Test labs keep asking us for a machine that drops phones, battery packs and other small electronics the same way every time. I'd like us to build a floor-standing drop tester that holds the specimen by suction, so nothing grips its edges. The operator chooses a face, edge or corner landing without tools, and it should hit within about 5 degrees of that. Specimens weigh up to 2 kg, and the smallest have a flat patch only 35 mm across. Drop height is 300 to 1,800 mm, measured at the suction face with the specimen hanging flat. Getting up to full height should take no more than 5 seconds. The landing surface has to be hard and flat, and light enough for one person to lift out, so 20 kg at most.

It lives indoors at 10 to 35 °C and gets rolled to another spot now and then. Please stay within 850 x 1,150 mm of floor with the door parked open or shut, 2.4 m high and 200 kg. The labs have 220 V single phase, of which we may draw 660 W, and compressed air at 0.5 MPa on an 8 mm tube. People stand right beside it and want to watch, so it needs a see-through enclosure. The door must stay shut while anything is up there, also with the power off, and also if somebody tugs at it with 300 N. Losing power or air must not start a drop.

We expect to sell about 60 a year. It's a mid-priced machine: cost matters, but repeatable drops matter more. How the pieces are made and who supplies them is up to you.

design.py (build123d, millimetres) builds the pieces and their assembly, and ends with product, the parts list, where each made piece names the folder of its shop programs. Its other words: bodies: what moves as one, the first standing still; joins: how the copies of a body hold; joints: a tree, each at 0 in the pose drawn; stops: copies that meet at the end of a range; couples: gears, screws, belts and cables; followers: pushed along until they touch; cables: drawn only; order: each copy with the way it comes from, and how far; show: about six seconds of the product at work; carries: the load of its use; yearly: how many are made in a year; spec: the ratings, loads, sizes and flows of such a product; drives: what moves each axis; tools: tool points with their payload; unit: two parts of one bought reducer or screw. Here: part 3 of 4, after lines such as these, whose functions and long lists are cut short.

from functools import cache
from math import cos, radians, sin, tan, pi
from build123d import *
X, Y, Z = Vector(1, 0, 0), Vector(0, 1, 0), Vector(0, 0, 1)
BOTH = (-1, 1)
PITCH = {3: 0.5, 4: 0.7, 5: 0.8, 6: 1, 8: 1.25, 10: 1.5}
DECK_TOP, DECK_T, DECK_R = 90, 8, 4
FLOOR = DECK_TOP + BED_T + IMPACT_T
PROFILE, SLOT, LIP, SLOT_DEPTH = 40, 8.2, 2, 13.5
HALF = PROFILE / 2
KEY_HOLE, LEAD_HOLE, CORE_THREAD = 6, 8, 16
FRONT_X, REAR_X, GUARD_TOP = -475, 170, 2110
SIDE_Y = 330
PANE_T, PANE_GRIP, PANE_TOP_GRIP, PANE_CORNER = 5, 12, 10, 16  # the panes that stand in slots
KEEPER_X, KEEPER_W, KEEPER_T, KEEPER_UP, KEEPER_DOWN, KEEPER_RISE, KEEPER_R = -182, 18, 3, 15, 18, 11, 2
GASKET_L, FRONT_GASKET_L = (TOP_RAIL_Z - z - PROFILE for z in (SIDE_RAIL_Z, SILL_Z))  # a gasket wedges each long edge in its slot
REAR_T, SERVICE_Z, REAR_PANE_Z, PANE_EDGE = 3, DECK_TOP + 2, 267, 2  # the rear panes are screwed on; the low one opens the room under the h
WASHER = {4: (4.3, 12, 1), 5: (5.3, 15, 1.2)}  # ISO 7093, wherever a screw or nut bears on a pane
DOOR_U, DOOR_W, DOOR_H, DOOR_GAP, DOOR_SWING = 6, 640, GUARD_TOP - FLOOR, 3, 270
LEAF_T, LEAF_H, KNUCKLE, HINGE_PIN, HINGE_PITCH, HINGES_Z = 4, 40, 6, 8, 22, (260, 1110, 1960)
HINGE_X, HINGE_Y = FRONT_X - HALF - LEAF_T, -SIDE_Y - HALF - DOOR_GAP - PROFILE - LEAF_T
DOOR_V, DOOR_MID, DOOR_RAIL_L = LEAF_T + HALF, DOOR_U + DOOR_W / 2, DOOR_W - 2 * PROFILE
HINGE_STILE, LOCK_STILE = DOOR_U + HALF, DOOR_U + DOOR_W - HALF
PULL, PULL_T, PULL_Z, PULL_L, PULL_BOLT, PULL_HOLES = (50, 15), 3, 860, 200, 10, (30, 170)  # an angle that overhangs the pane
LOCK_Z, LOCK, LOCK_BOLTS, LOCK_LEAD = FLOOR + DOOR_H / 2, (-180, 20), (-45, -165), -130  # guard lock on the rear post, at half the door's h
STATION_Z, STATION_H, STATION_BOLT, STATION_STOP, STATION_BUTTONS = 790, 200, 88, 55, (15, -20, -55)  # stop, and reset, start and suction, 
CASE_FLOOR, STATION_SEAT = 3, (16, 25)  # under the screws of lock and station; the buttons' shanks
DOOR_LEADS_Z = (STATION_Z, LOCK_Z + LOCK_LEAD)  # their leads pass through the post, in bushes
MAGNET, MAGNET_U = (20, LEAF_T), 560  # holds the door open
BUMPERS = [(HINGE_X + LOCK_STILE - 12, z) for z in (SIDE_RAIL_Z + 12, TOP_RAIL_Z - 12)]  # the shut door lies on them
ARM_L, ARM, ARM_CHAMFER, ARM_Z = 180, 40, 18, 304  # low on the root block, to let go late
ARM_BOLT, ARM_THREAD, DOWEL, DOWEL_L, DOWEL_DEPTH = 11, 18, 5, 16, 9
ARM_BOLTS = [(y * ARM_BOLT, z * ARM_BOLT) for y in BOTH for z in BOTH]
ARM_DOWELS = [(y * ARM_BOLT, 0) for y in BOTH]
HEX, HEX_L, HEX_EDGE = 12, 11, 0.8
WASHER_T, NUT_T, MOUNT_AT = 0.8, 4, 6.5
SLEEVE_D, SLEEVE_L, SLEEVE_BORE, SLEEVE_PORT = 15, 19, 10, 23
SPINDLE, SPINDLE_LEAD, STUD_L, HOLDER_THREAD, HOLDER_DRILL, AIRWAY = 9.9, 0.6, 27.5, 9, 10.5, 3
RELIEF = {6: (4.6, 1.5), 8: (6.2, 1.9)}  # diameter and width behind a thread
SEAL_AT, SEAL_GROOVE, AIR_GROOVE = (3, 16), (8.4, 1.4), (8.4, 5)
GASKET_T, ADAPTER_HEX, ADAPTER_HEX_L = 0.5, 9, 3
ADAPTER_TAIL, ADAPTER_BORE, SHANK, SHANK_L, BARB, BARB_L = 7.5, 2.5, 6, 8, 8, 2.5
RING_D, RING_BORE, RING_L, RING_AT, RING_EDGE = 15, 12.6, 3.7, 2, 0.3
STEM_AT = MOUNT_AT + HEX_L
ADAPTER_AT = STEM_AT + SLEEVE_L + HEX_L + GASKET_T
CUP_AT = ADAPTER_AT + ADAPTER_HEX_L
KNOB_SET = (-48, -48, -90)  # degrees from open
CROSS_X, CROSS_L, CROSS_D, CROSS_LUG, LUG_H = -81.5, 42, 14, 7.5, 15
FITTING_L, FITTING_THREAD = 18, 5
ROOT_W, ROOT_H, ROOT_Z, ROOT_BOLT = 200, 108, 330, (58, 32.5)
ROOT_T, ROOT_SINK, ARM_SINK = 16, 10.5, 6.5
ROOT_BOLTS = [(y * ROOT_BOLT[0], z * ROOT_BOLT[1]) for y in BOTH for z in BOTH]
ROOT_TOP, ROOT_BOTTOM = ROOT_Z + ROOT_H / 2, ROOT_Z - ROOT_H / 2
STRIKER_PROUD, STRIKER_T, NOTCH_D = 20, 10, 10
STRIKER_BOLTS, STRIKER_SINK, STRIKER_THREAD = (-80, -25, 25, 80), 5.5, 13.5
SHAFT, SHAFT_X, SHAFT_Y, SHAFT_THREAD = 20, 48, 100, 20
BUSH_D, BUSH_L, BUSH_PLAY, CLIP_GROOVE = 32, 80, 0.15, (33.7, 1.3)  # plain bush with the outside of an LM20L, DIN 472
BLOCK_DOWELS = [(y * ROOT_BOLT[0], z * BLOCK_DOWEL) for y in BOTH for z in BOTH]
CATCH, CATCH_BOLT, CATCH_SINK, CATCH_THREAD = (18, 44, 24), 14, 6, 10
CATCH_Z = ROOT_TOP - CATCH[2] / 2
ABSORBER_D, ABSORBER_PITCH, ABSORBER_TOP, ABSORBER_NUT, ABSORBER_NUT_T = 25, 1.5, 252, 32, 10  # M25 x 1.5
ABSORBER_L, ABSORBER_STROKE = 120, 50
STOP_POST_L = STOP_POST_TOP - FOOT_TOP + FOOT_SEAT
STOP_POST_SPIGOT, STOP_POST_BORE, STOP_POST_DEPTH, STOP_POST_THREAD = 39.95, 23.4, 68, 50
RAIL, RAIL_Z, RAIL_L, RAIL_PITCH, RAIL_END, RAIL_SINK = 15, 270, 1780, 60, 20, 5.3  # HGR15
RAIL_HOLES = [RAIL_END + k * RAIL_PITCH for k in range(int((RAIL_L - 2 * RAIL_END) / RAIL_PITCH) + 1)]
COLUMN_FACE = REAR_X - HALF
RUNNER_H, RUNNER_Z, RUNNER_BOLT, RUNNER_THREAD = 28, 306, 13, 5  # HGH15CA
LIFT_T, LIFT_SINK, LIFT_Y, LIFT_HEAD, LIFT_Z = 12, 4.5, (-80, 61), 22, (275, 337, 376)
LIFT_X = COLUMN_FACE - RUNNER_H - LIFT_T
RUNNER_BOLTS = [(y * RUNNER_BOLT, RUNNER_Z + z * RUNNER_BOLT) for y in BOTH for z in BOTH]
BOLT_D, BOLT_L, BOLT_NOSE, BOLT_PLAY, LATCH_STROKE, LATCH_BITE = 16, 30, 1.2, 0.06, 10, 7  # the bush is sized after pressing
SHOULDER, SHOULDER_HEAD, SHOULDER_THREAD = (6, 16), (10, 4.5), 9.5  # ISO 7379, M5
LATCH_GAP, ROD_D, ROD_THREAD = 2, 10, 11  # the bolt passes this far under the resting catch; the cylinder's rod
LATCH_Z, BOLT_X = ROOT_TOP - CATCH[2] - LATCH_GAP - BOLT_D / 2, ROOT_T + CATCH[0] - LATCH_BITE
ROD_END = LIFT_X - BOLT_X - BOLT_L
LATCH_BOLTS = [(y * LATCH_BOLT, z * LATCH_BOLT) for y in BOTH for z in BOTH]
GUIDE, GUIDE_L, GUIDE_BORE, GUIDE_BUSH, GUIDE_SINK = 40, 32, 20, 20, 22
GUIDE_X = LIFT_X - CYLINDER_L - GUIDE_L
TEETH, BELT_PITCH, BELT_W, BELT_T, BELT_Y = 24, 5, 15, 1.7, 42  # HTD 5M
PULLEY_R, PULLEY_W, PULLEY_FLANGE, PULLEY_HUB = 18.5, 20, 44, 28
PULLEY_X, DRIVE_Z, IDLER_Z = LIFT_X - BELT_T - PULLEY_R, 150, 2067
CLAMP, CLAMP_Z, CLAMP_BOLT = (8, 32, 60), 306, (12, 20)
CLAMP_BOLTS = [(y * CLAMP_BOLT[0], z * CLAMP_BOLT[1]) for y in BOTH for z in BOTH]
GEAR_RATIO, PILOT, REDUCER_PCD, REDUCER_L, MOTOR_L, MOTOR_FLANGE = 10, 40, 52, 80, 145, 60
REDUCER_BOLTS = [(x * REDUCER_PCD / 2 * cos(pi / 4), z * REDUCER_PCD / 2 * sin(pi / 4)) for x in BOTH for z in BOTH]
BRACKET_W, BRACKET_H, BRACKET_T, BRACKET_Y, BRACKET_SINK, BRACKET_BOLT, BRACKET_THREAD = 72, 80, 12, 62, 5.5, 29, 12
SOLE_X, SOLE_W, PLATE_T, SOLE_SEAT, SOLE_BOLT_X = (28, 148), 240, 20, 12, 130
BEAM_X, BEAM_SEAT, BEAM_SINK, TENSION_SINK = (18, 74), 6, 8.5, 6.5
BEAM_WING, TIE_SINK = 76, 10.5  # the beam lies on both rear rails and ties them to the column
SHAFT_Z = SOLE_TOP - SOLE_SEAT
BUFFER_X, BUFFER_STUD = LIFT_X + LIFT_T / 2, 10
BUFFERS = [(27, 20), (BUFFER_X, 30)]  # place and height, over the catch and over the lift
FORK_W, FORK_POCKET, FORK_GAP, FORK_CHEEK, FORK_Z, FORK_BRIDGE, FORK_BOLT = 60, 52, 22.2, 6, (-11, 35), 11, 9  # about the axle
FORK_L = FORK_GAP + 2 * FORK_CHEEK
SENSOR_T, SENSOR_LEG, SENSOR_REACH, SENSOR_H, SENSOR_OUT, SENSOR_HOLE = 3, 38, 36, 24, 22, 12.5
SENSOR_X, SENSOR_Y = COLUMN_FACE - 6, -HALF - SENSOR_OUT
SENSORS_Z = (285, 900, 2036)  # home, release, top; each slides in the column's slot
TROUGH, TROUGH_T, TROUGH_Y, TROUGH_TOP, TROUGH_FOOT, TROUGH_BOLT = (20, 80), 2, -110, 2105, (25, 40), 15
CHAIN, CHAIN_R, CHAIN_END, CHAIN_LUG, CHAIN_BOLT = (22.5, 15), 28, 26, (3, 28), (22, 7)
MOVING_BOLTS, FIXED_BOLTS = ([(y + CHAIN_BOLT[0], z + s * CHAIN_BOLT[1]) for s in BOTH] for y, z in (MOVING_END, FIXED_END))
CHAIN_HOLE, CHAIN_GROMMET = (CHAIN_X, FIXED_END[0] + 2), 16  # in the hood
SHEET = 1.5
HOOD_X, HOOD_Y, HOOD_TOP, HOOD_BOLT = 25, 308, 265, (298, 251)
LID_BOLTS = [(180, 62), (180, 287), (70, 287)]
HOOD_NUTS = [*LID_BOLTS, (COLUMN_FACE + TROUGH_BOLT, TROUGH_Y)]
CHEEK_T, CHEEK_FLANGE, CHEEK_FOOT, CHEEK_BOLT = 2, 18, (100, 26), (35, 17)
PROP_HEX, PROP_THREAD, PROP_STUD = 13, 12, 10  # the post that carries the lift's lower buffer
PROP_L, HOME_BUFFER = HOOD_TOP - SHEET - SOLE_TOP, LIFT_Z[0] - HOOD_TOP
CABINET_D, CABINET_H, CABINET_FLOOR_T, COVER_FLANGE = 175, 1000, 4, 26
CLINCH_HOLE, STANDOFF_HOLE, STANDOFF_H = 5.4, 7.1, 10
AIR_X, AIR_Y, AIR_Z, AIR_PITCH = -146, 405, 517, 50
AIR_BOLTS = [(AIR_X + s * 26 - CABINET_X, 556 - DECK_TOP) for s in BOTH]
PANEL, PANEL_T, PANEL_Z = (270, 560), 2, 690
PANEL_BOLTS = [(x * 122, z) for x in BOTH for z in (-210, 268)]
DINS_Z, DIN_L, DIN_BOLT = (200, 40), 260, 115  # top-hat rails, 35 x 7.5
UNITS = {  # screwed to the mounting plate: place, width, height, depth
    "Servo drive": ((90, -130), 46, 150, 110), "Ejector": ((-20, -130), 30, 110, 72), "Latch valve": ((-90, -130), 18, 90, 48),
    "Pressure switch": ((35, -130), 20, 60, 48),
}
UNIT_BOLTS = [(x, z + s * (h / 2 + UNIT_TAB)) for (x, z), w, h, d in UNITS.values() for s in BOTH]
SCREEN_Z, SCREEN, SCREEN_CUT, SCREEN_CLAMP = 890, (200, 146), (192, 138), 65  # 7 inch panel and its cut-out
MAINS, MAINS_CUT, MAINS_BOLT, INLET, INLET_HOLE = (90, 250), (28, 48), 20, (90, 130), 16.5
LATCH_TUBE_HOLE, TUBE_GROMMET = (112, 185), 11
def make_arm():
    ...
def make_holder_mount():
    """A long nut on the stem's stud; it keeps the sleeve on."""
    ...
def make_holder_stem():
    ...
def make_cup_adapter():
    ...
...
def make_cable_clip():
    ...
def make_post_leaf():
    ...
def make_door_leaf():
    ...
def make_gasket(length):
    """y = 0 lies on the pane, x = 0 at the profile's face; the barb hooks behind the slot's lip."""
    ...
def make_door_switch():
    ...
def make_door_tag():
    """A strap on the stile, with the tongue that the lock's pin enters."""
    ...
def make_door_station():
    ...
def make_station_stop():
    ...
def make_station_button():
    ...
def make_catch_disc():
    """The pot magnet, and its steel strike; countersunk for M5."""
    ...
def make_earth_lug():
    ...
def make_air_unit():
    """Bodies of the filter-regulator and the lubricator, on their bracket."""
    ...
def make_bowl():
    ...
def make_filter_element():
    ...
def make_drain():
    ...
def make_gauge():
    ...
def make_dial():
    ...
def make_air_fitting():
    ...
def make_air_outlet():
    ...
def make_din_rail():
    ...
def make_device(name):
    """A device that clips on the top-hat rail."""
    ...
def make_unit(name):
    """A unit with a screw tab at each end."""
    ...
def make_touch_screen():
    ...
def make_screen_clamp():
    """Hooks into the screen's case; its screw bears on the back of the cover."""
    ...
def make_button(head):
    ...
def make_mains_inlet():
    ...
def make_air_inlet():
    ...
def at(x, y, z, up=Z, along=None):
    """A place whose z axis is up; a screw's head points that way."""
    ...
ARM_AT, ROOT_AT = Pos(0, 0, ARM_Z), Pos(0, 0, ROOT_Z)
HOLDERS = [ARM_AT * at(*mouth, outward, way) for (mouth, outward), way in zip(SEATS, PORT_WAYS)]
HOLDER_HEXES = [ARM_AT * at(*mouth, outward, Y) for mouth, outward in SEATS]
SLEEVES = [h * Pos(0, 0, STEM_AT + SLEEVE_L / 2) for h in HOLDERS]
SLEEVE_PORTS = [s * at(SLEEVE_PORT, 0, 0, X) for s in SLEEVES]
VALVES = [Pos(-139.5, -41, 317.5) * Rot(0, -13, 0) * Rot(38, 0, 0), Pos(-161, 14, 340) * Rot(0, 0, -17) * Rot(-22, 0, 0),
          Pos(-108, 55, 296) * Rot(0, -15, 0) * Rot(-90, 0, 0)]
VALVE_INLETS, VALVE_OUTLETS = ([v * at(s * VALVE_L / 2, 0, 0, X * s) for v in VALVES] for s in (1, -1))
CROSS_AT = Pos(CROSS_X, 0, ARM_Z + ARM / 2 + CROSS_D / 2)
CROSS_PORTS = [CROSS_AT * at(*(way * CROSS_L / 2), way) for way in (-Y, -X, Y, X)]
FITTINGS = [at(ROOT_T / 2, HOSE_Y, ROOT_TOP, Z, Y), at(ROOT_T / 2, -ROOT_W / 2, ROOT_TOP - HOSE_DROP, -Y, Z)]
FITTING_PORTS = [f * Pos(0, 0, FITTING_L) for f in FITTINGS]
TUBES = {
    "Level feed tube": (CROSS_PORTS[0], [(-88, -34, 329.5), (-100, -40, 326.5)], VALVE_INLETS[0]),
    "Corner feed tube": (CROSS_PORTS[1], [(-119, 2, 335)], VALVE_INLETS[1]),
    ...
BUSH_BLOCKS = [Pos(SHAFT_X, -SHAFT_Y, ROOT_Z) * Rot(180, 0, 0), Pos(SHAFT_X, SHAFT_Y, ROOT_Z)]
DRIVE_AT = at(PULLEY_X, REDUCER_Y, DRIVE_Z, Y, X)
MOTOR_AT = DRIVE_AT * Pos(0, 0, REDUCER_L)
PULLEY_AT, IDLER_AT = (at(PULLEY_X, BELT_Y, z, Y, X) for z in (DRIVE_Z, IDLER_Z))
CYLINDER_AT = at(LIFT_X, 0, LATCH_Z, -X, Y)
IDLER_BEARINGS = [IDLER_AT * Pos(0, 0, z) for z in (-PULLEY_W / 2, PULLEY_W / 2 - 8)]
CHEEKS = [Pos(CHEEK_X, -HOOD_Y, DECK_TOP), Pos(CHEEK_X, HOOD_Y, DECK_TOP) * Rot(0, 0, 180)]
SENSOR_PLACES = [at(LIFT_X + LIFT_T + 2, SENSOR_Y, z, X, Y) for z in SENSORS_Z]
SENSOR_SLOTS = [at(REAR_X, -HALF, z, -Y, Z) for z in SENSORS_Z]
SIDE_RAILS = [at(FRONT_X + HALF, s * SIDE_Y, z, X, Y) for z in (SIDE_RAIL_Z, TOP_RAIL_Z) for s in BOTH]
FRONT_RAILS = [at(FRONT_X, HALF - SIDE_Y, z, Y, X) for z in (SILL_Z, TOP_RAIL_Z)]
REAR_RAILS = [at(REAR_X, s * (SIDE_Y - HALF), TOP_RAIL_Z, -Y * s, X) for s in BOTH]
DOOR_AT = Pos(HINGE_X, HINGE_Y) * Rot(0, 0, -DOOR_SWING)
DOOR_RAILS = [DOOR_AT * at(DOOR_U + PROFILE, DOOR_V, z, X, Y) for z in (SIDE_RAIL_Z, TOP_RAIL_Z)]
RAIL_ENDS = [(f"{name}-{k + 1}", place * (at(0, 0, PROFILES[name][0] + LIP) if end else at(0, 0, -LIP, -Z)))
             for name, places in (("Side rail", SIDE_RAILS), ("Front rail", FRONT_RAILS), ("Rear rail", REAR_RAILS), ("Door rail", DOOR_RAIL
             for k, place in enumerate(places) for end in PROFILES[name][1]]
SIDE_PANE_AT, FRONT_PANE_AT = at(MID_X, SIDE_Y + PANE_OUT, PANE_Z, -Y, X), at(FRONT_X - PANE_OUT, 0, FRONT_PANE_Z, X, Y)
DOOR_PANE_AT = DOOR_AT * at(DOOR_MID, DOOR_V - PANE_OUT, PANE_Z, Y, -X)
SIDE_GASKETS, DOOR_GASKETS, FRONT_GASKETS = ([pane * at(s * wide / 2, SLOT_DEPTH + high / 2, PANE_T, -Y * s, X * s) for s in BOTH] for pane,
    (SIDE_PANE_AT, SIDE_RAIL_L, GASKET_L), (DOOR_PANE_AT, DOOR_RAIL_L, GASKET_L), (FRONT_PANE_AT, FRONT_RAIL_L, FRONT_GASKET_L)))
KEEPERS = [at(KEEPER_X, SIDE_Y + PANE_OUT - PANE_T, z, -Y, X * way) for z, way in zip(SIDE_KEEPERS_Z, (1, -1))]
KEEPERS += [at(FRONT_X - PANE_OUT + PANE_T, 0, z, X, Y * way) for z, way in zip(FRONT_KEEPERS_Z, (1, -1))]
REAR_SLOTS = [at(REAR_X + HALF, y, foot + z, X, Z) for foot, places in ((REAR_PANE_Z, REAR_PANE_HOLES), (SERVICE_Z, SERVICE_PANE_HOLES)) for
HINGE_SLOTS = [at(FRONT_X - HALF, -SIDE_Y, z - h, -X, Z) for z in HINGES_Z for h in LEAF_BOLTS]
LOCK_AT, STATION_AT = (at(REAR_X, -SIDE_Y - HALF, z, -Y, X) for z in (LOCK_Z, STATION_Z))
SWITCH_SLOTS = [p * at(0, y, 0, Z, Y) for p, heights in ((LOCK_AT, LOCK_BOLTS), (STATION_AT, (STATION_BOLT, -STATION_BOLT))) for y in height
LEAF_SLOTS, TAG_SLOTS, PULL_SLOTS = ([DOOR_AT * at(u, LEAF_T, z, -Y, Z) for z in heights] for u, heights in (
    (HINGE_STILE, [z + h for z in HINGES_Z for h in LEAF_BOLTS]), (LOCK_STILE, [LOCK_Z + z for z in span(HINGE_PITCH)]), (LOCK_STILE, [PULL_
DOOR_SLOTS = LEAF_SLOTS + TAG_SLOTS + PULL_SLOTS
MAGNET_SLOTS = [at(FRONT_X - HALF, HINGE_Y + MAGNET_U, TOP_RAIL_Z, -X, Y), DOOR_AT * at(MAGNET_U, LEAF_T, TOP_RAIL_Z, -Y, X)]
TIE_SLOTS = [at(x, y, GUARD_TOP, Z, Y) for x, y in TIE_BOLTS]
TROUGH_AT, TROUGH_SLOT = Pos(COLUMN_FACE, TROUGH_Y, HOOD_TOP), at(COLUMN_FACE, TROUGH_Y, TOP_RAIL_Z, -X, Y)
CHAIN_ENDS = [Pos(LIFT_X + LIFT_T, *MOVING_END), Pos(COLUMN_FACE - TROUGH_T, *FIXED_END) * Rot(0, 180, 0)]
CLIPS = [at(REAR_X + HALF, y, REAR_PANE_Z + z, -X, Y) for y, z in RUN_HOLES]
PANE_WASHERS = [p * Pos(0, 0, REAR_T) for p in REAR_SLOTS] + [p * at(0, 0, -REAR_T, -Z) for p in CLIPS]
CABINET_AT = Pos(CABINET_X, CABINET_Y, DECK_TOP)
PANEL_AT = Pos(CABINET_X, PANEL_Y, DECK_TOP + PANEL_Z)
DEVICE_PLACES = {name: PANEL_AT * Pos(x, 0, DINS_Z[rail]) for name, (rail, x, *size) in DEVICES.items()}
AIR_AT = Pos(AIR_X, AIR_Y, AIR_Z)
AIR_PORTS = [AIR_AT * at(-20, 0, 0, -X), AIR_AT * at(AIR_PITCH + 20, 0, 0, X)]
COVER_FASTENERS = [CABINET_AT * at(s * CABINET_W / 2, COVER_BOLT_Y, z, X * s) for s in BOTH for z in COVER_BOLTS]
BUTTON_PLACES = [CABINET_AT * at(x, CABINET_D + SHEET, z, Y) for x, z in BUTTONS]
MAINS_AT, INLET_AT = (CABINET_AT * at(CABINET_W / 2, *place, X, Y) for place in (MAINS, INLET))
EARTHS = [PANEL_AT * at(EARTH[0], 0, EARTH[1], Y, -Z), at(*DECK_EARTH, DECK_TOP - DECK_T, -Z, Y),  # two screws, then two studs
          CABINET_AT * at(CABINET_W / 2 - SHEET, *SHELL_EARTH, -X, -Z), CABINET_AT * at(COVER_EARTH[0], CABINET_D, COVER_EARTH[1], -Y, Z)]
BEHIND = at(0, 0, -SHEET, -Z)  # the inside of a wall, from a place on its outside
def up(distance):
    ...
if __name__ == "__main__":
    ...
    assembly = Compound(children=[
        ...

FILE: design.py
        DRIVE_AT * make_reducer_shaft(),  # Reducer shaft-1
        DRIVE_AT * make_reducer_input(),  # Reducer input-1
        *[at(PULLEY_X + x, BRACKET_Y + BRACKET_SINK, DRIVE_Z + z, -Y) * make_cap_screw(5, 16) for x, z in REDUCER_BOLTS],  # Reducer screw
        MOTOR_AT * make_servo_motor(),  # Servo motor-1
        MOTOR_AT * make_motor_shaft(),  # Motor shaft-1
        *[MOTOR_AT * Pos(x, y, 8) * make_cap_screw(4, 16) for x, y in MOTOR_BOLTS],  # Motor screw
        PULLEY_AT * make_drive_pulley(),  # Drive pulley-1
        PULLEY_AT * at(PULLEY_HUB / 2, 0, PULLEY_W / 2 + 4, X) * make_set_screw(4, 5),  # Pulley set screw-1
        Pos(PULLEY_X, BELT_Y, DRIVE_Z) * make_belt(),  # Belt-1
        IDLER_AT * make_idler(),  # Idler-1
        *[p * make_ring(15.2, 26, 8) for p in IDLER_BEARINGS],  # Bearing outer ring
        *[p * make_ring(10, 15.1, 8) for p in IDLER_BEARINGS],  # Bearing inner ring
        *[IDLER_AT * up(z) * make_ring(10, 14, 1) for z in (-PULLEY_W / 2 - 1, PULLEY_W / 2)],  # Shim
        IDLER_AT * up(-FORK_L / 2) * make_idler_axle(),  # Idler axle-1
        IDLER_AT * up(FORK_L / 2 + 0.12) * make_circlip(8, 16, 1, 6.9),  # Axle clip-1
        Pos(PULLEY_X, BELT_Y, IDLER_Z) * make_idler_fork(),  # Idler fork-1
        *[Pos(PULLEY_X + s * FORK_BOLT, BELT_Y, GUARD_TOP + PLATE_T - TENSION_SINK) * make_cap_screw(6, 30) for s in BOTH],  # Tension screw
        *[at(PULLEY_X + s * FORK_BOLT, BELT_Y, GUARD_TOP, -Z, Y) * make_nut(6, 10, 3.2) for s in BOTH],  # Tension nut

        *[p * make_hood_cheek() for p in CHEEKS],  # Hood cheek
        *[at(HOOD_X + SHEET + CHEEK_T, s * HOOD_BOLT[0], HOOD_BOLT[1], X) * make_clinch_nut() for s in BOTH],  # Cheek nut
        *[Pos(x, y, DECK_TOP + CHEEK_T) * make_button_screw(5, 8) for x, y in CHEEK_SCREWS],  # Cheek screw
        Pos(HOOD_X, 0, DECK_TOP) * make_hood(),  # Hood-1
        *[at(HOOD_X, s * HOOD_BOLT[0], HOOD_BOLT[1], -X) * make_button_screw(4, 8) for s in BOTH],  # Hood screw
        *[at(x, y, HOOD_TOP - SHEET, -Z) * make_clinch_nut() for x, y in HOOD_NUTS],  # Hood nut
        Pos(*CHAIN_HOLE, HOOD_TOP - SHEET) * make_grommet(CHAIN_GROMMET, SHEET),  # Hood grommet-1
        up(HOOD_TOP) * make_hood_lid(),  # Hood lid-1
        *[Pos(x, y, HOOD_TOP + SHEET) * make_button_screw(4, 8) for x, y in LID_BOLTS],  # Lid screw
        at(BUFFER_X, 0, HOOD_TOP, -Z) * make_buffer(HOME_BUFFER),  # Home buffer-1

        Pos(REAR_X, 0, DECK_TOP) * make_column(),  # Column-1
        Pos(COLUMN_FACE + LIP, 0, RAIL_Z) * make_nut_bar(),  # Nut bar-1
        Pos(COLUMN_FACE, 0, RAIL_Z) * make_rail(),  # Lift rail-1
        *[at(COLUMN_FACE - RAIL + RAIL_SINK, 0, RAIL_Z + z, -X) * make_cap_screw(4, 16) for z in RAIL_HOLES],  # Lift rail screw
        *[Pos(SHAFT_X, s * SHAFT_Y, SHAFT_Z) * make_guide_shaft() for s in BOTH],  # Guide shaft
        *[at(SHAFT_X, s * SHAFT_Y, DECK_TOP - DECK_T, -Z) * make_cap_screw(8, 30) for s in BOTH],  # Shaft screw
        up(GUARD_TOP) * make_top_beam(),  # Top beam-1
        *[Pos(x, y, GUARD_TOP + PLATE_T - BEAM_SINK) * make_cap_screw(8, 20) for x, y in [(SHAFT_X, s * SHAFT_Y) for s in BOTH]],  # Beam screw
        Pos(REAR_X, 0, GUARD_TOP + PLATE_T - BEAM_SINK) * make_cap_screw(8, 25),  # Column screw-1
        *[p * make_slot_nut() for p in TIE_SLOTS],  # Tie slot nut
        *[p * up(PLATE_T - TIE_SINK) * make_cap_screw(5, 16) for p in TIE_SLOTS],  # Tie screw
        Pos(BUFFERS[0][0], 0, GUARD_TOP) * make_buffer(BUFFERS[0][1]),  # Carriage buffer-1
        Pos(BUFFERS[1][0], 0, GUARD_TOP) * make_buffer(BUFFERS[1][1]),  # Lift buffer-1
        *[Pos(SENSOR_X, -HALF, z) * make_sensor_bracket() for z in SENSORS_Z],  # Sensor bracket
        *[p * make_slot_nut() for p in SENSOR_SLOTS],  # Bracket slot nut
        *[p * up(SENSOR_T) * make_button_screw(5, 10) for p in SENSOR_SLOTS],  # Sensor bracket screw
        *[p * make_sensor() for p in SENSOR_PLACES[::2]],  # Limit sensor
        SENSOR_PLACES[1] * make_sensor(),  # Release sensor-1
        *[at(x, SENSOR_Y, z, X, Z) * make_nut(12, 17, 4) for x in (SENSOR_X - 4, SENSOR_X + SENSOR_T) for z in SENSORS_Z],  # Sensor nut

        Pos(COLUMN_FACE, 0, RUNNER_Z) * make_runner(),  # Runner-1
        Pos(LIFT_X, 0, RUNNER_Z) * make_lift_plate(),  # Lift plate-1
        *[at(LIFT_X + LIFT_SINK, y, z, -X) * make_cap_screw(4, 12) for y, z in RUNNER_BOLTS],  # Runner screw
        Pos(LIFT_X, BELT_Y, CLAMP_Z) * make_belt_clamp(),  # Belt clamp-1
        *[at(LIFT_X - CLAMP[0], BELT_Y + y, CLAMP_Z + z, -X) * make_cap_screw(4, 16) for y, z in CLAMP_BOLTS],  # Clamp screw
        CYLINDER_AT * make_cylinder(),  # Latch cylinder-1
        CYLINDER_AT * make_cylinder_rod(),  # Latch rod-1
        at(BOLT_X + BOLT_L, 0, LATCH_Z, -X) * make_latch_bolt(),  # Latch bolt-1
        CYLINDER_AT * up(ROD_END + SHOULDER[1]) * make_shoulder_screw(),  # Bolt screw-1
        Pos(GUIDE_X, 0, LATCH_Z) * make_latch_guide(),  # Latch guide-1
        at(GUIDE_X, 0, LATCH_Z, X) * make_ring(BOLT_D + BOLT_PLAY, GUIDE_BORE + 0.04, GUIDE_BUSH),  # Latch bush-1
        *[at(GUIDE_X + GUIDE_SINK, y, LATCH_Z + z, -X) * make_cap_screw(5, 60) for y, z in LATCH_BOLTS],  # Latch screw
        TROUGH_AT * make_chain_trough(),  # Chain trough-1
        TROUGH_AT * Pos(TROUGH_BOLT, 0, TROUGH_T) * make_button_screw(4, 8),  # Trough foot screw-1
        TROUGH_SLOT * make_slot_nut(),  # Trough slot nut-1
        TROUGH_SLOT * up(TROUGH_T) * make_button_screw(5, 8),  # Trough screw-1
        *[at(COLUMN_FACE, y, z, X) * make_clinch_nut() for y, z in FIXED_BOLTS],  # Trough nut
        *[p * make_chain_end() for p in CHAIN_ENDS],  # Chain end
        *[p * at(CHAIN_LUG[0], CHAIN_BOLT[0], s * CHAIN_BOLT[1], X) * make_button_screw(4, 10) for p in CHAIN_ENDS for s in BOTH],  # Chain screw

        ROOT_AT * make_root_block(),  # Root block-1
        up(ROOT_BOTTOM) * make_striker_plate(),  # Striker plate-1
        *[at(ROOT_T / 2, y, ROOT_BOTTOM - STRIKER_T + STRIKER_SINK, -Z) * make_cap_screw(5, 16) for y in STRIKER_BOLTS],  # Striker screw
        *[p * make_bush_block() for p in BUSH_BLOCKS],  # Bush block

        *[Pos(SHAFT_X, s * SHAFT_Y, ROOT_Z - BUSH_L / 2) * make_ring(SHAFT + BUSH_PLAY, BUSH_D, BUSH_L) for s in BOTH],  # Plain bush
        *[at(SHAFT_X, s * SHAFT_Y, ROOT_Z + e * BUSH_L / 2, Z * e) * make_circlip(27, CLIP_GROOVE[0], 1.2, 6) for e in BOTH for s in BOTH],  # Bush circlip
        *[at(ROOT_SINK, y, ROOT_Z + z, -X) * make_cap_screw(10, 20) for y, z in ROOT_BOLTS],  # Block screw
        *[at(ROOT_T - DOWEL_L / 2, y, ROOT_Z + z, X) * make_pin(DOWEL, DOWEL_L) for y, z in BLOCK_DOWELS],  # Block dowel
        Pos(ROOT_T, 0, CATCH_Z) * make_catch(),  # Catch-1
        *[at(ROOT_T + CATCH[0] - CATCH_SINK, s * CATCH_BOLT, CATCH_Z, X) * make_cap_screw(5, 20) for s in BOTH],  # Catch screw
        ARM_AT * make_arm(),  # Arm-1
        *[at(-DOWEL_L / 2, y, ARM_Z + z, X) * make_pin(DOWEL, DOWEL_L) for y, z in ARM_DOWELS],  # Arm dowel
        *[at(ROOT_T - ARM_SINK, y, ARM_Z + z, X) * make_cap_screw(6, 25) for y, z in ARM_BOLTS],  # Arm screw

        *[h * make_ring(8.4, 13, WASHER_T) for h in HOLDER_HEXES],  # Lock washer
        *[h * up(WASHER_T) * Rot(0, 0, 20) * make_nut(8, 13, NUT_T) for h in HOLDER_HEXES],  # Lock nut
        *[h * up(MOUNT_AT) * Rot(0, 0, 30) * make_holder_mount() for h in HOLDER_HEXES],  # Holder mount
        *[h * up(STEM_AT) * make_holder_stem() for h in HOLDER_HEXES],  # Holder stem
        *[h * up(STEM_AT + z) * make_o_ring() for z in SEAL_AT for h in HOLDERS],  # Holder seal
        *[p * make_sleeve() for p in SLEEVES],  # Sleeve
        *[p * make_port_ring() for p in SLEEVE_PORTS],  # Sleeve ring
        *[p * make_collar() for p in SLEEVE_PORTS],  # Sleeve collar
        *[h * up(ADAPTER_AT - GASKET_T - 0.05) * make_ring(6, 8.8, GASKET_T + 0.1) for h in HOLDERS],  # Adapter gasket
        *[h * up(ADAPTER_AT) * Rot(0, 0, 30) * make_cup_adapter() for h in HOLDER_HEXES],  # Cup adapter
        *[h * up(CUP_AT) * make_cup() for h in HOLDERS],  # Cup
        *[h * at(0, 0, CUP_AT + RING_AT + RING_L, -Z) * make_lock_ring() for h in HOLDERS],  # Lock ring

        CROSS_AT * make_cross(),  # Cross-1
        *[p * make_port_ring() for p in CROSS_PORTS],  # Cross ring
        *[p * make_collar() for p in CROSS_PORTS],  # Cross collar
        *[CROSS_AT * Pos(CROSS_LUG, s * CROSS_LUG, LUG_H - CROSS_D / 2) * make_button_screw(3, 20) for s in BOTH],  # Cross screw
        *[p * make_valve_body() for p in VALVES],  # Valve body
        *[p * Rot(0, 0, turn) * make_valve_knob() for p, turn in zip(VALVES, KNOB_SET)],  # Valve knob
        *[p * make_port_ring() for p in VALVE_INLETS + VALVE_OUTLETS],  # Valve ring
        *[p * make_collar() for p in VALVE_INLETS + VALVE_OUTLETS],  # Valve collar
        *[p * make_fitting() for p in FITTINGS],  # Hose fitting
        *[p * make_collar() for p in FITTING_PORTS],  # Fitting collar
        ARM_AT * make_tube(*TUBES["Level feed tube"]),  # Level feed tube-1
        ARM_AT * make_tube(*TUBES["Corner feed tube"]),  # Corner feed tube-1
        ARM_AT * make_tube(*TUBES["Down feed tube"]),  # Down feed tube-1
        ARM_AT * make_tube(*TUBES["Level cup tube"]),  # Level cup tube-1
        ARM_AT * make_tube(*TUBES["Corner cup tube"]),  # Corner cup tube-1
        ARM_AT * make_tube(*TUBES["Down cup tube"]),  # Down cup tube-1
        ARM_AT * make_tube(*TUBES["Head hose"]),  # Head hose-1

        *[Pos(x, y, DECK_TOP) * make_guard_post() for x, y in POSTS if (x, y) != (REAR_X, -SIDE_Y)],  # Guard post
        Pos(REAR_X, -SIDE_Y, DECK_TOP) * make_lock_post(),  # Lock post-1
        *[at(REAR_X, -SIDE_Y - HALF, z, Y) * make_ring(LEAD_HOLE - 2, LEAD_HOLE, PROFILE) for z in DOOR_LEADS_Z],  # Lead bush
        *[at(x, y, DECK_TOP - DECK_T, -Z) * make_cap_screw(8, 20) for x, y in POSTS + [(REAR_X, 0)]],  # Post screw
        *[p * make_side_rail() for p in SIDE_RAILS],  # Side rail
        *[p * make_front_rail() for p in FRONT_RAILS],  # Front rail
        *[p * make_rear_rail() for p in REAR_RAILS],  # Rear rail
        *[p * make_button_screw(8, 16) for rail, p in RAIL_ENDS],  # Rail screw
        SIDE_PANE_AT * make_side_pane(),  # Side pane-1
        FRONT_PANE_AT * make_front_pane(),  # Front pane-1
        *[p * make_gasket(GASKET_L) for p in SIDE_GASKETS + DOOR_GASKETS],  # Pane gasket
        *[p * make_gasket(FRONT_GASKET_L) for p in FRONT_GASKETS],  # Front gasket
        *[p * make_pane_keeper() for p in KEEPERS],  # Pane keeper
        *[p * up(KEEPER_T) * make_button_screw(4, 16) for p in KEEPERS],  # Keeper screw
        *[p * at(0, 0, -PANE_T, -Z) * make_ring(*WASHER[4]) for p in KEEPERS],  # Keeper washer
        *[p * at(0, 0, -PANE_T - WASHER[4][2], -Z) * make_nut(4, 7, 3.2) for p in KEEPERS],  # Keeper nut
        at(REAR_X + HALF, 0, REAR_PANE_Z, X, Y) * make_rear_pane(),  # Rear pane-1
        at(REAR_X + HALF, 0, SERVICE_Z, X, Y) * make_service_pane(),  # Service pane-1
        *[p * make_slot_nut() for p in REAR_SLOTS],  # Pane slot nut
        *[p * make_ring(*WASHER[5]) for p in PANE_WASHERS],  # Pane washer
        *[p * up(WASHER[5][2]) * make_button_screw(5, 12) for p in PANE_WASHERS],  # Pane screw
        *[p * make_cable_clip() for p in CLIPS],  # Cable clip
        *[p * up(3) * make_nut(5, 8, 2.7) for p in CLIPS],  # Clip nut

        *[Pos(HINGE_X, HINGE_Y, z) * make_post_leaf() for z in HINGES_Z],  # Post leaf
        *[p * make_slot_nut() for p in HINGE_SLOTS],  # Hinge slot nut
        *[p * up(LEAF_T) * make_button_screw(5, 10) for p in HINGE_SLOTS],  # Hinge screw
        *[DOOR_AT * Pos(u, DOOR_V, FLOOR) * make_door_stile() for u in (HINGE_STILE, LOCK_STILE)],  # Door stile
        *[p * make_door_rail() for p in DOOR_RAILS],  # Door rail
        DOOR_PANE_AT * make_door_pane(),  # Door pane-1
        *[DOOR_AT * up(z) * make_door_leaf() for z in HINGES_Z],  # Door leaf
        DOOR_AT * Pos(LOCK_STILE + PULL_BOLT, LEAF_T, PULL_Z) * make_door_pull(),  # Door pull-1
        DOOR_AT * Pos(LOCK_STILE, 0, LOCK_Z) * make_door_tag(),  # Door tag-1
        *[p * make_slot_nut() for p in DOOR_SLOTS],  # Door slot nut
        *[p * up(PULL_T if p in PULL_SLOTS else LEAF_T) * make_button_screw(5, 10) for p in DOOR_SLOTS],  # Door screw
        *[at(x, -SIDE_Y - HALF, z, -Y) * make_pin(10, DOOR_GAP) for x, z in BUMPERS],  # Bumper
        MAGNET_SLOTS[0] * make_catch_disc(),  # Door magnet-1
        MAGNET_SLOTS[1] * make_catch_disc(),  # Door strike-1
        *[p * make_slot_nut() for p in MAGNET_SLOTS],  # Magnet slot nut
        *[p * up(MAGNET[1]) * make_countersunk_screw(5, 12) for p in MAGNET_SLOTS],  # Magnet screw
        LOCK_AT * make_door_switch(),  # Door switch-1
        STATION_AT * make_door_station(),  # Door station-1
        STATION_AT * Pos(0, STATION_STOP, PROFILE) * make_station_stop(),  # Station stop-1
        *[STATION_AT * Pos(0, y, PROFILE) * make_station_button() for y in STATION_BUTTONS],  # Station button
        *[p * make_slot_nut() for p in SWITCH_SLOTS],  # Switch slot nut
        *[p * up(CASE_FLOOR) * make_button_screw(5, 10) for p in SWITCH_SLOTS],  # Switch screw

        CABINET_AT * make_cabinet_shell(),  # Cabinet shell-1
        CABINET_AT * make_cabinet_floor(),  # Cabinet floor-1
        CABINET_AT * up(CABINET_H - SHEET) * make_cabinet_roof(),  # Cabinet roof-1
        *[Pos(x, y, DECK_TOP + CABINET_FLOOR_T) * make_cap_screw(6, 12) for x, y in CABINET_SCREWS],  # Cabinet screw
        CABINET_AT * at(LATCH_TUBE_HOLE[0], 0, LATCH_TUBE_HOLE[1], Y) * make_grommet(TUBE_GROMMET, SHEET),  # Wall grommet-1
        CABINET_AT * make_cabinet_cover(),  # Cabinet cover-1
        *[p * make_clinch_nut() for p in [p * BEHIND for p in COVER_FASTENERS] + [CABINET_AT * at(x, SHEET, z, Y) for x, z in AIR_BOLTS]],  # Clinch nut
        *[p * up(SHEET) * make_button_screw(4, 8) for p in COVER_FASTENERS],  # Cover screw
        *[CABINET_AT * at(x, 0, PANEL_Z + z, Y) * make_ring(4, STANDOFF_HOLE, STANDOFF_H) for x, z in PANEL_BOLTS],  # Standoff
        PANEL_AT * make_mounting_plate(),  # Mounting plate-1
        *[PANEL_AT * at(x, -PANEL_T, z, -Y) * make_clinch_nut() for x, z in PANEL_NUTS],  # Plate nut
        *[PANEL_AT * at(x, 0, z, Y) * make_button_screw(4, 8) for x, z in PANEL_BOLTS],  # Plate screw
        *[PANEL_AT * up(z) * make_din_rail() for z in DINS_Z],  # DIN rail
        *[PANEL_AT * at(x, 1, z, Y) * make_button_screw(4, 8) for x, z in DIN_BOLTS],  # DIN rail screw
        DEVICE_PLACES["Breaker"] * make_device("Breaker"),  # Breaker-1
        DEVICE_PLACES["Power supply"] * make_device("Power supply"),  # Power supply-1
        DEVICE_PLACES["Safety relay"] * make_device("Safety relay"),  # Safety relay-1
        DEVICE_PLACES["Controller"] * make_device("Controller"),  # Controller-1
        DEVICE_PLACES["Terminals"] * make_device("Terminals"),  # Terminals-1
        *[PANEL_AT * Pos(x, 0, z) * make_unit("Servo drive") for x, z in UNITS["Servo drive"][:1]],  # Servo drive
        *[PANEL_AT * Pos(x, 0, z) * make_unit("Ejector") for x, z in UNITS["Ejector"][:1]],  # Ejector
        *[PANEL_AT * Pos(x, 0, z) * make_unit("Latch valve") for x, z in UNITS["Latch valve"][:1]],  # Latch valve
        *[PANEL_AT * Pos(x, 0, z) * make_unit("Pressure switch") for x, z in UNITS["Pressure switch"][:1]],  # Pressure switch
        *[PANEL_AT * at(x, 3, z, Y) * make_button_screw(4, 8) for x, z in UNIT_BOLTS],  # Unit screw
        *[p * make_ring(4.3, 8, 0.5) for p in EARTHS],  # Earth lock washer
        *[p * up(0.5) * make_earth_lug() for p in EARTHS],  # Earth lug
        *[p * up(1.3) * make_button_screw(4, 8) for p in EARTHS[:2]],  # Earth screw
        *[p * up(-SHEET) * make_stud() for p in EARTHS[2:]],  # Earth stud
        *[p * up(1.3) * make_nut(4, 7, 3.2) for p in EARTHS[2:]],  # Earth nut
        CABINET_AT * at(0, CABINET_D + SHEET, SCREEN_Z, Y, X) * make_touch_screen(),  # Touch screen-1
        *[CABINET_AT * at(u * SCREEN_CLAMP, CABINET_D, SCREEN_Z + v * (SCREEN_CUT[1] - 1) / 2, -Y, X * v) * make_screen_clamp() for v in BOTH for u in BOTH],  # Screen clamp
        BUTTON_PLACES[0] * make_button(40),  # Stop button-1
        BUTTON_PLACES[1] * make_button(26),  # Start button-1
        *[p * BEHIND * make_nut(22, 27, 6) for p in BUTTON_PLACES],  # Button nut
        MAINS_AT * make_mains_inlet(),  # Mains inlet-1
        *[MAINS_AT * Pos(s * MAINS_BOLT, 0, 3) * make_button_screw(3, 10) for s in BOTH],  # Inlet screw
        *[MAINS_AT * Pos(s * MAINS_BOLT, 0, 0) * BEHIND * make_nut(3, 5.5, 2.4) for s in BOTH],  # Inlet nut
        INLET_AT * make_air_inlet(),  # Air inlet-1
        INLET_AT * BEHIND * make_nut(16, 19, 5),  # Air inlet nut-1

        AIR_AT * make_air_unit(),  # Air unit-1
        *[AIR_AT * Pos(x, 0, -20) * make_bowl() for x in (0, AIR_PITCH)],  # Bowl
        AIR_AT * up(-20) * make_filter_element(),  # Filter element-1
        AIR_AT * up(-72) * make_drain(),  # Drain-1
        AIR_AT * at(0, -26, 7, -Y, X) * make_gauge(),  # Gauge-1
        AIR_AT * at(0, -41, 7, -Y, X) * make_dial(),  # Dial-1
        AIR_PORTS[0] * make_air_fitting(),  # Air fitting-1
        AIR_PORTS[0] * up(12) * make_ring(8, 15, 3),  # Air fitting collar-1
        AIR_PORTS[1] * make_air_outlet(),  # Air outlet-1
        *[CABINET_AT * at(x, -2, z, -Y) * make_button_screw(4, 8) for x, z in AIR_BOLTS],  # Air unit screw
    ])


# ---------------------------------------------------------------- product

def each(name, count=1, first=1):
    return [f"{name}-{k}" for k in range(first, first + count)]


def thread(d, start, way, length, male=False, pitch=None):
    return {"male": male, "d": d, "pitch": pitch or PITCH[d], "from": list(Vector(start)), "to": list(Vector(start) + way * length)}


def made(material, finish, *names, **more):
    return {name: {"folder": name.lower().replace(" ", "_"), "material": material, "finish": finish, **more} for name in names}


def bought(name, material, finish, grams=None, **more):
    return {"bought": name, "material": material, "finish": finish, **({"grams": grams} if grams else {}), **more}


def standard(size, *names, **more):
    return {name: {"bought": size, **more} for name in names}


def put(copies, way=Z, travel=60, **more):
    return {"put": [copies] if isinstance(copies, str) else list(copies), "from": list(way), "travel": travel, **more}


def group(name, *steps):
    return {"group": name, "steps": list(steps)}


def outward(place):
    return place.z_axis.direction


BLACK, BLUE, GREY, WHITE, NICKEL = "#1c1c1f plastic", "#2447c8 plastic", "#a2a4a3 paint", "#eef0ec paint", "nickel"
BRIGHT = {"finish": "zinc steel"}
VALVE, SLEEVE, CROSS, FITTING = "two-way hand valve, 6 mm push-in, for vacuum", "swivel banjo body, 6 mm push-in", "union cross, 6 mm push-in", "straight fitting M6 with gasket, 6 mm push-in"
ABSORBER = "high-speed shock absorber M25 x 1.5, 50 mm stroke, 98 J at up to 6 m/s, with return spring"
REDUCER, MOTOR = "planetary reducer, size 60, 10:1", "AC servo motor 220 V 400 W 1.27 N m 3000 rpm with 24 V brake and 17-bit encoder"
CYLINDER = "compact air cylinder 20 x 10, single acting, spring extended, rod tapped M5, with a reed switch at each end"
STATION = "push-button station 40 x 200, 24 V 2 A, with emergency stop (2 NC) and buttons for reset, start and suction"
AIR_UNIT = "filter-regulator and lubricator G1/4 with gauge, 1 MPa"

PIECES = {
    **made("aluminium 6061-T6", "aluminium", "Arm", "Root block", "Bush block", "Foot", "Sole", "Top beam", "Motor bracket", "Lift plate", "Latch guide", "Bed"),
    **made("aluminium 6061-T6", "aluminium", "Idler fork", threads=[thread(6, (s * FORK_BOLT, 0, FORK_Z[1]), -Z, FORK_BRIDGE) for s in BOTH]),
    **made("aluminium 5052-H32", "aluminium", "Chain trough"),
    **made("aluminium 6061-T6", "aluminium", "Buffer post", threads=[thread(6, (0, 0, -PROP_STUD), Z, PROP_STUD - RELIEF[6][1], True), thread(6, Z * PROP_L, -Z, PROP_THREAD)]),
    **made("aluminium 6063-T6", "aluminium", *PROFILES, "Door pull"),
    **made("brass C360", NICKEL, "Lock ring"),
    **made("brass C360", NICKEL, "Holder mount", threads=[thread(8, (0, 0, 0), Z, HEX_L)]),
    **made("free-cutting steel 11SMnPb30", NICKEL, "Holder stem",
           threads=[thread(8, (0, 0, -STUD_L), Z, STUD_L - RELIEF[8][1], True), thread(6, Z * (SLEEVE_L + HEX_L), -Z, HOLDER_THREAD)]),
    **made("brass C360", NICKEL, "Cup adapter", threads=[thread(6, (0, 0, -ADAPTER_TAIL), Z, ADAPTER_TAIL - RELIEF[6][1], True)]),
    **made("rubber NBR", "black rubber", "Cup"),
    **made("steel C45", "zinc steel", "Striker plate"),
    **made("steel C45", "blackened steel", "Idler axle"),
    **made("steel C45", "chrome", "Stop post", threads=[thread(ABSORBER_D, Z * STOP_POST_L, -Z, STOP_POST_THREAD, False, ABSORBER_PITCH), thread(8, (0, 0, 0), Z, STOP_POST_L - STOP_POST_DEPTH)]),
    **made("alloy steel 42CrMo4", "blackened steel", "Catch"),
    **made("hardened shaft steel", "chrome", "Guide shaft", "Latch bolt"),
    **made("mild steel S235", "steel", "Nut bar"),
    **made("mild steel S235", WHITE, "Deck"), **made("mild steel S235", GREY, "Cabinet floor"),
    **made("steel DC01", WHITE, "Hood", "Hood cheek", "Hood lid"),
    **made("steel DC01", GREY, "Cabinet shell", "Cabinet roof", "Cabinet cover"),
    **made("galvanised steel DX51D", "zinc steel", "Mounting plate", "Sensor bracket", *TRAYS),
    **made("acrylic", "clear", *PANES),
    **made("acrylic", "#a9c2ba plastic", "Pane keeper"),

    **standard("ISO4762 M10x55", "Foot screw", **BRIGHT), **standard("ISO7040 M10", "Foot nut"), **standard("ISO4762 M10x20", "Block screw"), **standard("ISO7089 M10", "Foot washer", **BRIGHT),
    **standard("ISO4762 M8x30", "Sole screw", "Shaft screw"), **standard("ISO4762 M8x25", "Stop post screw", "Column screw"),
    **standard("ISO4762 M8x20", "Beam screw", "Post screw"), **standard("ISO4762 M6x25", "Arm screw"), **standard("ISO4762 M6x90", "Bracket screw"),
    **standard("ISO4762 M6x30", "Tension screw"), **standard("ISO4035 M6", "Tension nut"), **standard("ISO4035 M5", "Clip nut"),
    **standard("ISO4762 M6x12", "Cabinet screw", "Castor screw"), **standard("ISO4762 M5x60", "Latch screw"), **standard("ISO4762 M5x20", "Catch screw"),
    **standard("ISO4762 M5x16", "Reducer screw", "Striker screw", "Tie screw"), **standard("ISO4762 M4x16", "Motor screw", "Lift rail screw", "Clamp screw"),
    **standard("ISO4762 M4x12", "Runner screw"), **standard("ISO7380 M8x16", "Rail screw"),
    **standard("ISO7380 M5x8", "Cheek screw", "Tray screw", "Trough screw"), **standard("ISO7380 M5x10", "Sensor bracket screw", "Hinge screw", "Door screw", "Switch screw"),
    **standard("ISO7380 M5x12 with nylon patch", "Pane screw"), **standard("ISO10642 M5x12", "Magnet screw"), **standard("ISO10642 M5x20", "Bed screw"), **standard("ISO7380 M4x16 with nylon patch", "Keeper screw", **BRIGHT),
    **standard("ISO7380 M4x8", "Hood screw", "Lid screw", "Trough foot screw", "Cover screw", "Plate screw", "DIN rail screw", "Unit screw", "Earth screw", "Air unit screw", **BRIGHT),
    **standard("ISO7380 M4x10", "Chain screw", **BRIGHT), **standard("STUD M4x8", "Earth stud"),
    **standard("ISO7380 M3x20", "Cross screw", **BRIGHT), **standard("ISO7380 M3x10", "Inlet screw"), **standard("ISO4026 M4x5", "Pulley set screw"),
    **standard("ISO4032 M4", "Keeper nut", "Earth nut"), **standard("ISO4032 M3", "Inlet nut"), **standard("ISO4035 M8", "Lock nut", finish=NICKEL),
    **standard("ISO2338 5x16", "Arm dowel", "Block dowel"), **standard("DIN6799 8", "Axle clip"), **standard("ORING 8x1", "Holder seal"),
    **standard("BEARING 6000", "Bearing outer ring", "Bearing inner ring"), **standard("CLINCH M4", "Clinch nut", "Cheek nut", "Hood nut", "Trough nut", "Plate nut"), **standard("STANDOFF M4x10", "Standoff"),
    **{name: bought("slot nut M5 for 8 mm slot", "steel", "zinc steel", 9, threads=[thread(5, Z * -0.5, -Z, 6)])
       for name in ("Bracket slot nut", "Pane slot nut", "Hinge slot nut", "Switch slot nut", "Door slot nut", "Magnet slot nut", "Tie slot nut", "Trough slot nut")},
    **{name: bought("polyurethane tube 6 x 4", "TPU", "#e8401c plastic" if "hose" in name else "clear", flexible=True) for name in TUBES},

    "Impact plate": bought("steel plate C45, 8 mm, ground flat, cut to size and zinc plated", "steel C45", "zinc steel", 17800),
    "Castor": bought("levelling castor size 60 with top plate, 250 kg, foot screwed down", "aluminium", "#d8d4c8 paint", 900),
    "Grommet": bought("open grommet for a 50 mm hole", "rubber", "black rubber"),
    "Cable entry": bought("cable entry grommet for a 50 mm hole, with strain relief for each lead", "rubber", "black rubber"),
    "Wall grommet": bought("open grommet for an 11 mm hole", "rubber", "black rubber"),
    "Hood grommet": bought("open grommet for a 16 mm hole", "rubber", "black rubber"),
    "Lead bush": bought("cable bush 8 x 6 x 40, nylon", "PA6", "white plastic"),
    "Absorber": bought(ABSORBER, "steel", "blackened steel", 380, threads=[thread(ABSORBER_D, Z * -1.5, -Z, ABSORBER_L - 23, True, ABSORBER_PITCH)]),
    "Absorber rod": bought(ABSORBER, "steel", "blackened steel", 60),
    "Absorber nut": bought("lock nut M25 x 1.5", "steel", "blackened steel", 30, threads=[thread(ABSORBER_D, (0, 0, 0), Z, ABSORBER_NUT_T, False, ABSORBER_PITCH)]),
    **{name: bought(f"rubber buffer 16 x {high} with M6 stud", "rubber", "black rubber", threads=[thread(6, (0, 0, 0), Z, BUFFER_STUD, True)])
       for name, high in (("Carriage buffer", BUFFERS[0][1]), ("Lift buffer", BUFFERS[1][1]), ("Home buffer", HOME_BUFFER))},
    "Reducer": bought(REDUCER, "steel", "blackened steel", 800, threads=[thread(5, (x, y, 0), Z, 12) for x, y in REDUCER_BOLTS] + [thread(4, (x, y, REDUCER_L), -Z, 12) for x, y in MOTOR_BOLTS]),
    "Reducer shaft": bought(REDUCER, "steel", "steel", 250),
    "Reducer input": bought(REDUCER, "steel", "steel", 80),
    "Servo motor": bought(MOTOR, "aluminium", "black paint", 1400),
    "Motor shaft": bought(MOTOR, "steel", "steel", 400),
    "Drive pulley": bought("timing pulley HTD 5M, 24 teeth, 14 mm keyed bore", "steel", "blackened steel", 170, threads=[thread(4, (9.3, 0, PULLEY_W / 2 + 4), X, 4.7)]),
    "Idler": bought("idler pulley HTD 5M, 24 teeth, for two 6000 bearings", "aluminium", "aluminium", 32),
    "Belt": bought("open-ended steel-cord timing belt HTD 5M, 15 wide", "TPU", "black rubber", 280),
    "Belt clamp": bought("clamping plate for HTD 5M belt, 15 wide", "aluminium", "aluminium", 35),
    "Shim": bought("shim washer DIN 988 10 x 14 x 1", "steel", "steel"),
    "Lift rail": bought("profile rail HGR15 x 1780", "steel", "steel", 2580),
    "Runner": bought("ball runner HGH15CA with wipers", "steel", "steel", 180, threads=[thread(4, (-RUNNER_H, y, z - RUNNER_Z), X, RUNNER_THREAD) for y, z in RUNNER_BOLTS]),
    "Latch cylinder": bought(CYLINDER, "aluminium", "aluminium", 95),
    "Latch rod": bought(CYLINDER, "steel", "chrome", 25, threads=[thread(5, Z * ROD_END, -Z, ROD_THREAD)]),
    "Bolt screw": bought("shoulder screw ISO 7379 6 x 16, M5", "steel", "blackened steel", threads=[thread(5, Z * -SHOULDER[1], -Z, SHOULDER_THREAD, True)]),
    "Latch bush": bought("sintered bronze bush 16 x 20 x 20", "sintered bronze", "bronze"),
    "Plain bush": bought("linear plain bearing 20 x 32 x 80, polymer liner in an aluminium sleeve, dry running, 10 m/s", "aluminium", "black paint", 90),
    "Chain end": bought("end bracket with strain relief, of a cable chain 10 x 16, radius 28, 960 long", "PA6", BLACK),
    **{name: bought(f"glazing gasket for a 5 mm pane in an 8 mm slot, cut to {length:g}", "rubber EPDM", "black rubber")
       for name, length in (("Pane gasket", GASKET_L), ("Front gasket", FRONT_GASKET_L))},
    "Pane washer": bought("large washer ISO 7093 M5, nylon", "PA6", "white plastic"), "Keeper washer": bought("large washer ISO 7093 M4, nylon", "PA6", "white plastic"),
    "Bush circlip": bought("circlip DIN 472 32 x 1.2", "spring steel", "blackened steel", 2.2, flexible=True),
    "Limit sensor": bought("inductive sensor M12, 24 V PNP, 4 mm on all metals (factor 1)", "brass", NICKEL, 25, threads=[thread(12, Z, Z, 35, True, 1)]),
    "Release sensor": bought("photoelectric proximity sensor M12, 24 V PNP, 200 mm", "brass", NICKEL, 25, threads=[thread(12, Z, Z, 35, True, 1)]),
    "Sensor nut": bought("thin nut M12 x 1", "brass", NICKEL, threads=[thread(12, (0, 0, 0), Z, 4, False, 1)]),
    "Lock washer": bought("serrated safety washer S8, 13 x 0.8", "spring steel", "zinc steel"),
    "Adapter gasket": bought("nitrile gasket M6", "rubber NBR", "black rubber"),
    "Sleeve": bought(SLEEVE, "PBT", BLACK), "Sleeve ring": bought(SLEEVE, "steel", "chrome"), "Sleeve collar": bought(SLEEVE, "acetal (POM)", BLUE),
    "Cross": bought(CROSS, "PBT", BLACK), "Cross ring": bought(CROSS, "steel", "blackened steel"), "Cross collar": bought(CROSS, "acetal (POM)", BLACK),
    "Valve body": bought(VALVE, "PBT", BLACK), "Valve knob": bought(VALVE, "acetal (POM)", BLACK),
    "Valve ring": bought(VALVE, "steel", "chrome"), "Valve collar": bought(VALVE, "acetal (POM)", BLUE),
    "Hose fitting": bought(FITTING, "brass", NICKEL, threads=[thread(6, (0, 0, 0), -Z, FITTING_THREAD, True)]), "Fitting collar": bought(FITTING, "acetal (POM)", BLUE),
    "Cable clip": bought("cable tie with screw eye", "PA6", BLACK),
    "Post leaf": bought("flag hinge, 80 mm, leaf with pin", "stainless steel 304", "steel"),
    "Door leaf": bought("flag hinge, 80 mm, leaf with socket", "stainless steel 304", "steel"),
    "Bumper": bought("self-adhesive rubber bumper 10 x 3", "rubber", "black rubber"),
    "Door magnet": bought("countersunk pot magnet 20 x 4, 30 N", "steel", NICKEL), "Door strike": bought("countersunk steel disc 20 x 4 for a pot magnet", "steel", "zinc steel"),
    "Door switch": bought("guard lock 24 V 6 W, locked by spring and released by solenoid or key, 2000 N, 30 N detent, 2 NC and a door contact", "PA6", "#d8b020 plastic", 450),
    "Door tag": bought("coded tongue for the guard lock", "steel", "zinc steel"),
    "Door station": bought(STATION, "PA6", "#d8b020 plastic", 260), "Station stop": bought(STATION, "PA6", "red plastic"), "Station button": bought(STATION, "PA6", "white plastic"),
    "Earth lug": bought("crimped ring terminal M4, 1.5 mm2", "copper", "zinc steel"),
    "Earth lock washer": bought("serrated lock washer DIN 6798 A 4.3", "spring steel", "zinc steel"),
    "DIN rail": bought("top-hat rail 35 x 7.5", "steel", "zinc steel"),
    "Breaker": bought("circuit breaker 2-pole 230 V C4", "PA6", "white plastic", 220),
    "Safety relay": bought("safety relay 24 V, two channels, monitored reset, 4 NO 6 A and 1 NC", "PA6", "#d8b020 plastic", 260),
    "Power supply": bought("DIN rail power supply 230 V to 24 V 2.5 A", "PC", "grey plastic", 330),
    "Controller": bought("PLC 24 V, 16 inputs, 8 outputs with pulse output", "PC", "dark grey plastic", 380),
    "Terminals": bought("terminal blocks 2.5 mm2, 40-way and 3 earth, with bridges", "PA6", "grey plastic", 340),
    "Servo drive": bought("servo drive 220 V 400 W, 2.8 A rated, 8.4 A peak, with two-channel safe torque off and brake output", "PC", BLACK, 900),
    "Ejector": bought("vacuum ejector -85 kPa with 24 V supply valve (normally open) and blow-off valve, check valve, filter, silencer and vacuum switch", "PBT", "grey plastic", 220),

    "Latch valve": bought("3/2 solenoid valve 24 V 2.5 W, normally closed", "aluminium", "aluminium", 120),
    "Pressure switch": bought("in-line pressure switch 24 V PNP, 1 MPa, with two 6 mm push-in ports", "PBT", "grey plastic", 60),
    "Touch screen": bought("7 inch touch screen 24 V 7 W", "ABS", BLACK, 520),
    "Screen clamp": bought("panel clamp with M4 screw, as supplied with the screen", "steel", "zinc steel", 8),
    "Stop button": bought("emergency stop button 22 mm, 2 NC, 6 A", "PA6", "red plastic", 60, threads=[thread(22, (0, 0, 0), -Z, 14, True, 1)]),
    "Start button": bought("push button 22 mm, 1 NO, 6 A", "PA6", "green plastic", 40, threads=[thread(22, (0, 0, 0), -Z, 14, True, 1)]),
    "Button nut": bought("ring nut M22 x 1", "PA6", BLACK, threads=[thread(22, (0, 0, 0), Z, 6, False, 1)]),
    "Mains inlet": bought("appliance inlet IEC C14 250 V 10 A with two-pole switch and fuse T4A", "PA6", BLACK, 30),
    "Air inlet": bought("bulkhead union M16, 8 mm push-in", "brass", NICKEL, threads=[thread(16, (0, 0, 0), -Z, 20, True, 1)]),
    "Air inlet nut": bought("thin nut M16 x 1", "brass", NICKEL, threads=[thread(16, (0, 0, 0), Z, 5, False, 1)]),
    "Air unit": bought(AIR_UNIT, "aluminium", "#2a282c paint", 420), "Bowl": bought(AIR_UNIT, "PC", "clear"),
    "Filter element": bought(AIR_UNIT, "sintered bronze", "bronze", 15), "Drain": bought(AIR_UNIT, "brass", NICKEL),
    "Gauge": bought(AIR_UNIT, "ABS", BLACK, 45), "Dial": bought(AIR_UNIT, "aluminium", "white paint"),
    "Air fitting": bought(AIR_UNIT, "brass", "brass"), "Air outlet": bought(AIR_UNIT, "brass", "brass"), "Air fitting collar": bought(AIR_UNIT, "acetal (POM)", BLUE),
}

SLEEVE_UNITS = [[f"Sleeve-{k}", f"Sleeve ring-{k}", f"Sleeve collar-{k}"] for k in (1, 2, 3)]
VALVE_UNITS = [[f"Valve body-{k}", *[f"Valve {part}-{j}" for part in ("ring", "collar") for j in (k, k + 3)]] for k in (1, 2, 3)]
CROSS_UNIT = ["Cross-1", *each("Cross ring", 4), *each("Cross collar", 4)]
AIR_UNIT_PARTS = ["Air unit-1", *each("Bowl", 2), "Filter element-1", "Drain-1", "Gauge-1", "Dial-1", "Air fitting-1", "Air fitting collar-1", "Air outlet-1"]
STATION_PARTS = ["Door station-1", "Station stop-1", *each("Station button", 3)]
TUBE_ENDS = {
    "Level feed tube-1": ("Cross-1", "Valve body-1"), "Corner feed tube-1": ("Cross-1", "Valve body-2"), "Down feed tube-1": ("Cross-1", "Valve body-3"),
    "Level cup tube-1": ("Valve body-1", "Sleeve-1"), "Corner cup tube-1": ("Valve body-2", "Sleeve-2"), "Down cup tube-1": ("Valve body-3", "Sleeve-3"),
    "Head hose-1": ("Cross-1", "Hose fitting-1"),
}
BRANCHES = ("level", "corner", "down")
RAIL_SCREWS = {f"Rail screw-{k + 1}": end for k, end in enumerate(RAIL_ENDS)}

BODIES = {
    "frame": ["Deck-1"],
    "lift": ["Runner-1", "Lift plate-1", *each("Runner screw", 4), "Belt clamp-1", *each("Clamp screw", 4), "Latch cylinder-1", "Latch guide-1", "Latch bush-1",
             *each("Latch screw", 4), "Chain end-1", *each("Chain screw", 2)],
    "latch": ["Latch rod-1", "Latch bolt-1", "Bolt screw-1"],
    "carriage": ["Root block-1", "Striker plate-1", *each("Striker screw", 4), *each("Bush block", 2), *each("Plain bush", 2), *each("Bush circlip", 4), *each("Block screw", 4),
                 *each("Block dowel", 4), "Catch-1", *each("Catch screw", 2), "Arm-1", *each("Arm dowel", 2), *each("Arm screw", 4), *each("Holder seal", 6),
                 *[c for name in ("Lock washer", "Lock nut", "Holder mount", "Holder stem", "Adapter gasket", "Cup adapter", "Cup", "Lock ring") for c in each(name, 3)],
                 *[c for unit in SLEEVE_UNITS + VALVE_UNITS for c in unit], *CROSS_UNIT, *each("Cross screw", 2), *each("Hose fitting", 2), *each("Fitting collar", 2), *TUBE_ENDS],
    "absorber": ["Absorber rod-1"],
    "pulley": ["Reducer shaft-1", "Drive pulley-1", "Pulley set screw-1"],
    "rotor": ["Motor shaft-1", "Reducer input-1"],
    "idler": ["Idler-1", *each("Bearing outer ring", 2)],
    **{f"{name} knob": [f"Valve knob-{k + 1}"] for k, name in enumerate(BRANCHES)},
    "door": [*each("Door stile", 2), *each("Door rail", 2), *[screw for screw, (rail, place) in RAIL_SCREWS.items() if "Door" in rail], "Door pane-1", *each("Pane gasket", 2, 3),
             *each("Door leaf", 3), "Door pull-1", "Door tag-1", *each("Door slot nut", len(DOOR_SLOTS)), *each("Door screw", len(DOOR_SLOTS)),
             "Door strike-1", "Magnet slot nut-2", "Magnet screw-2"],
}
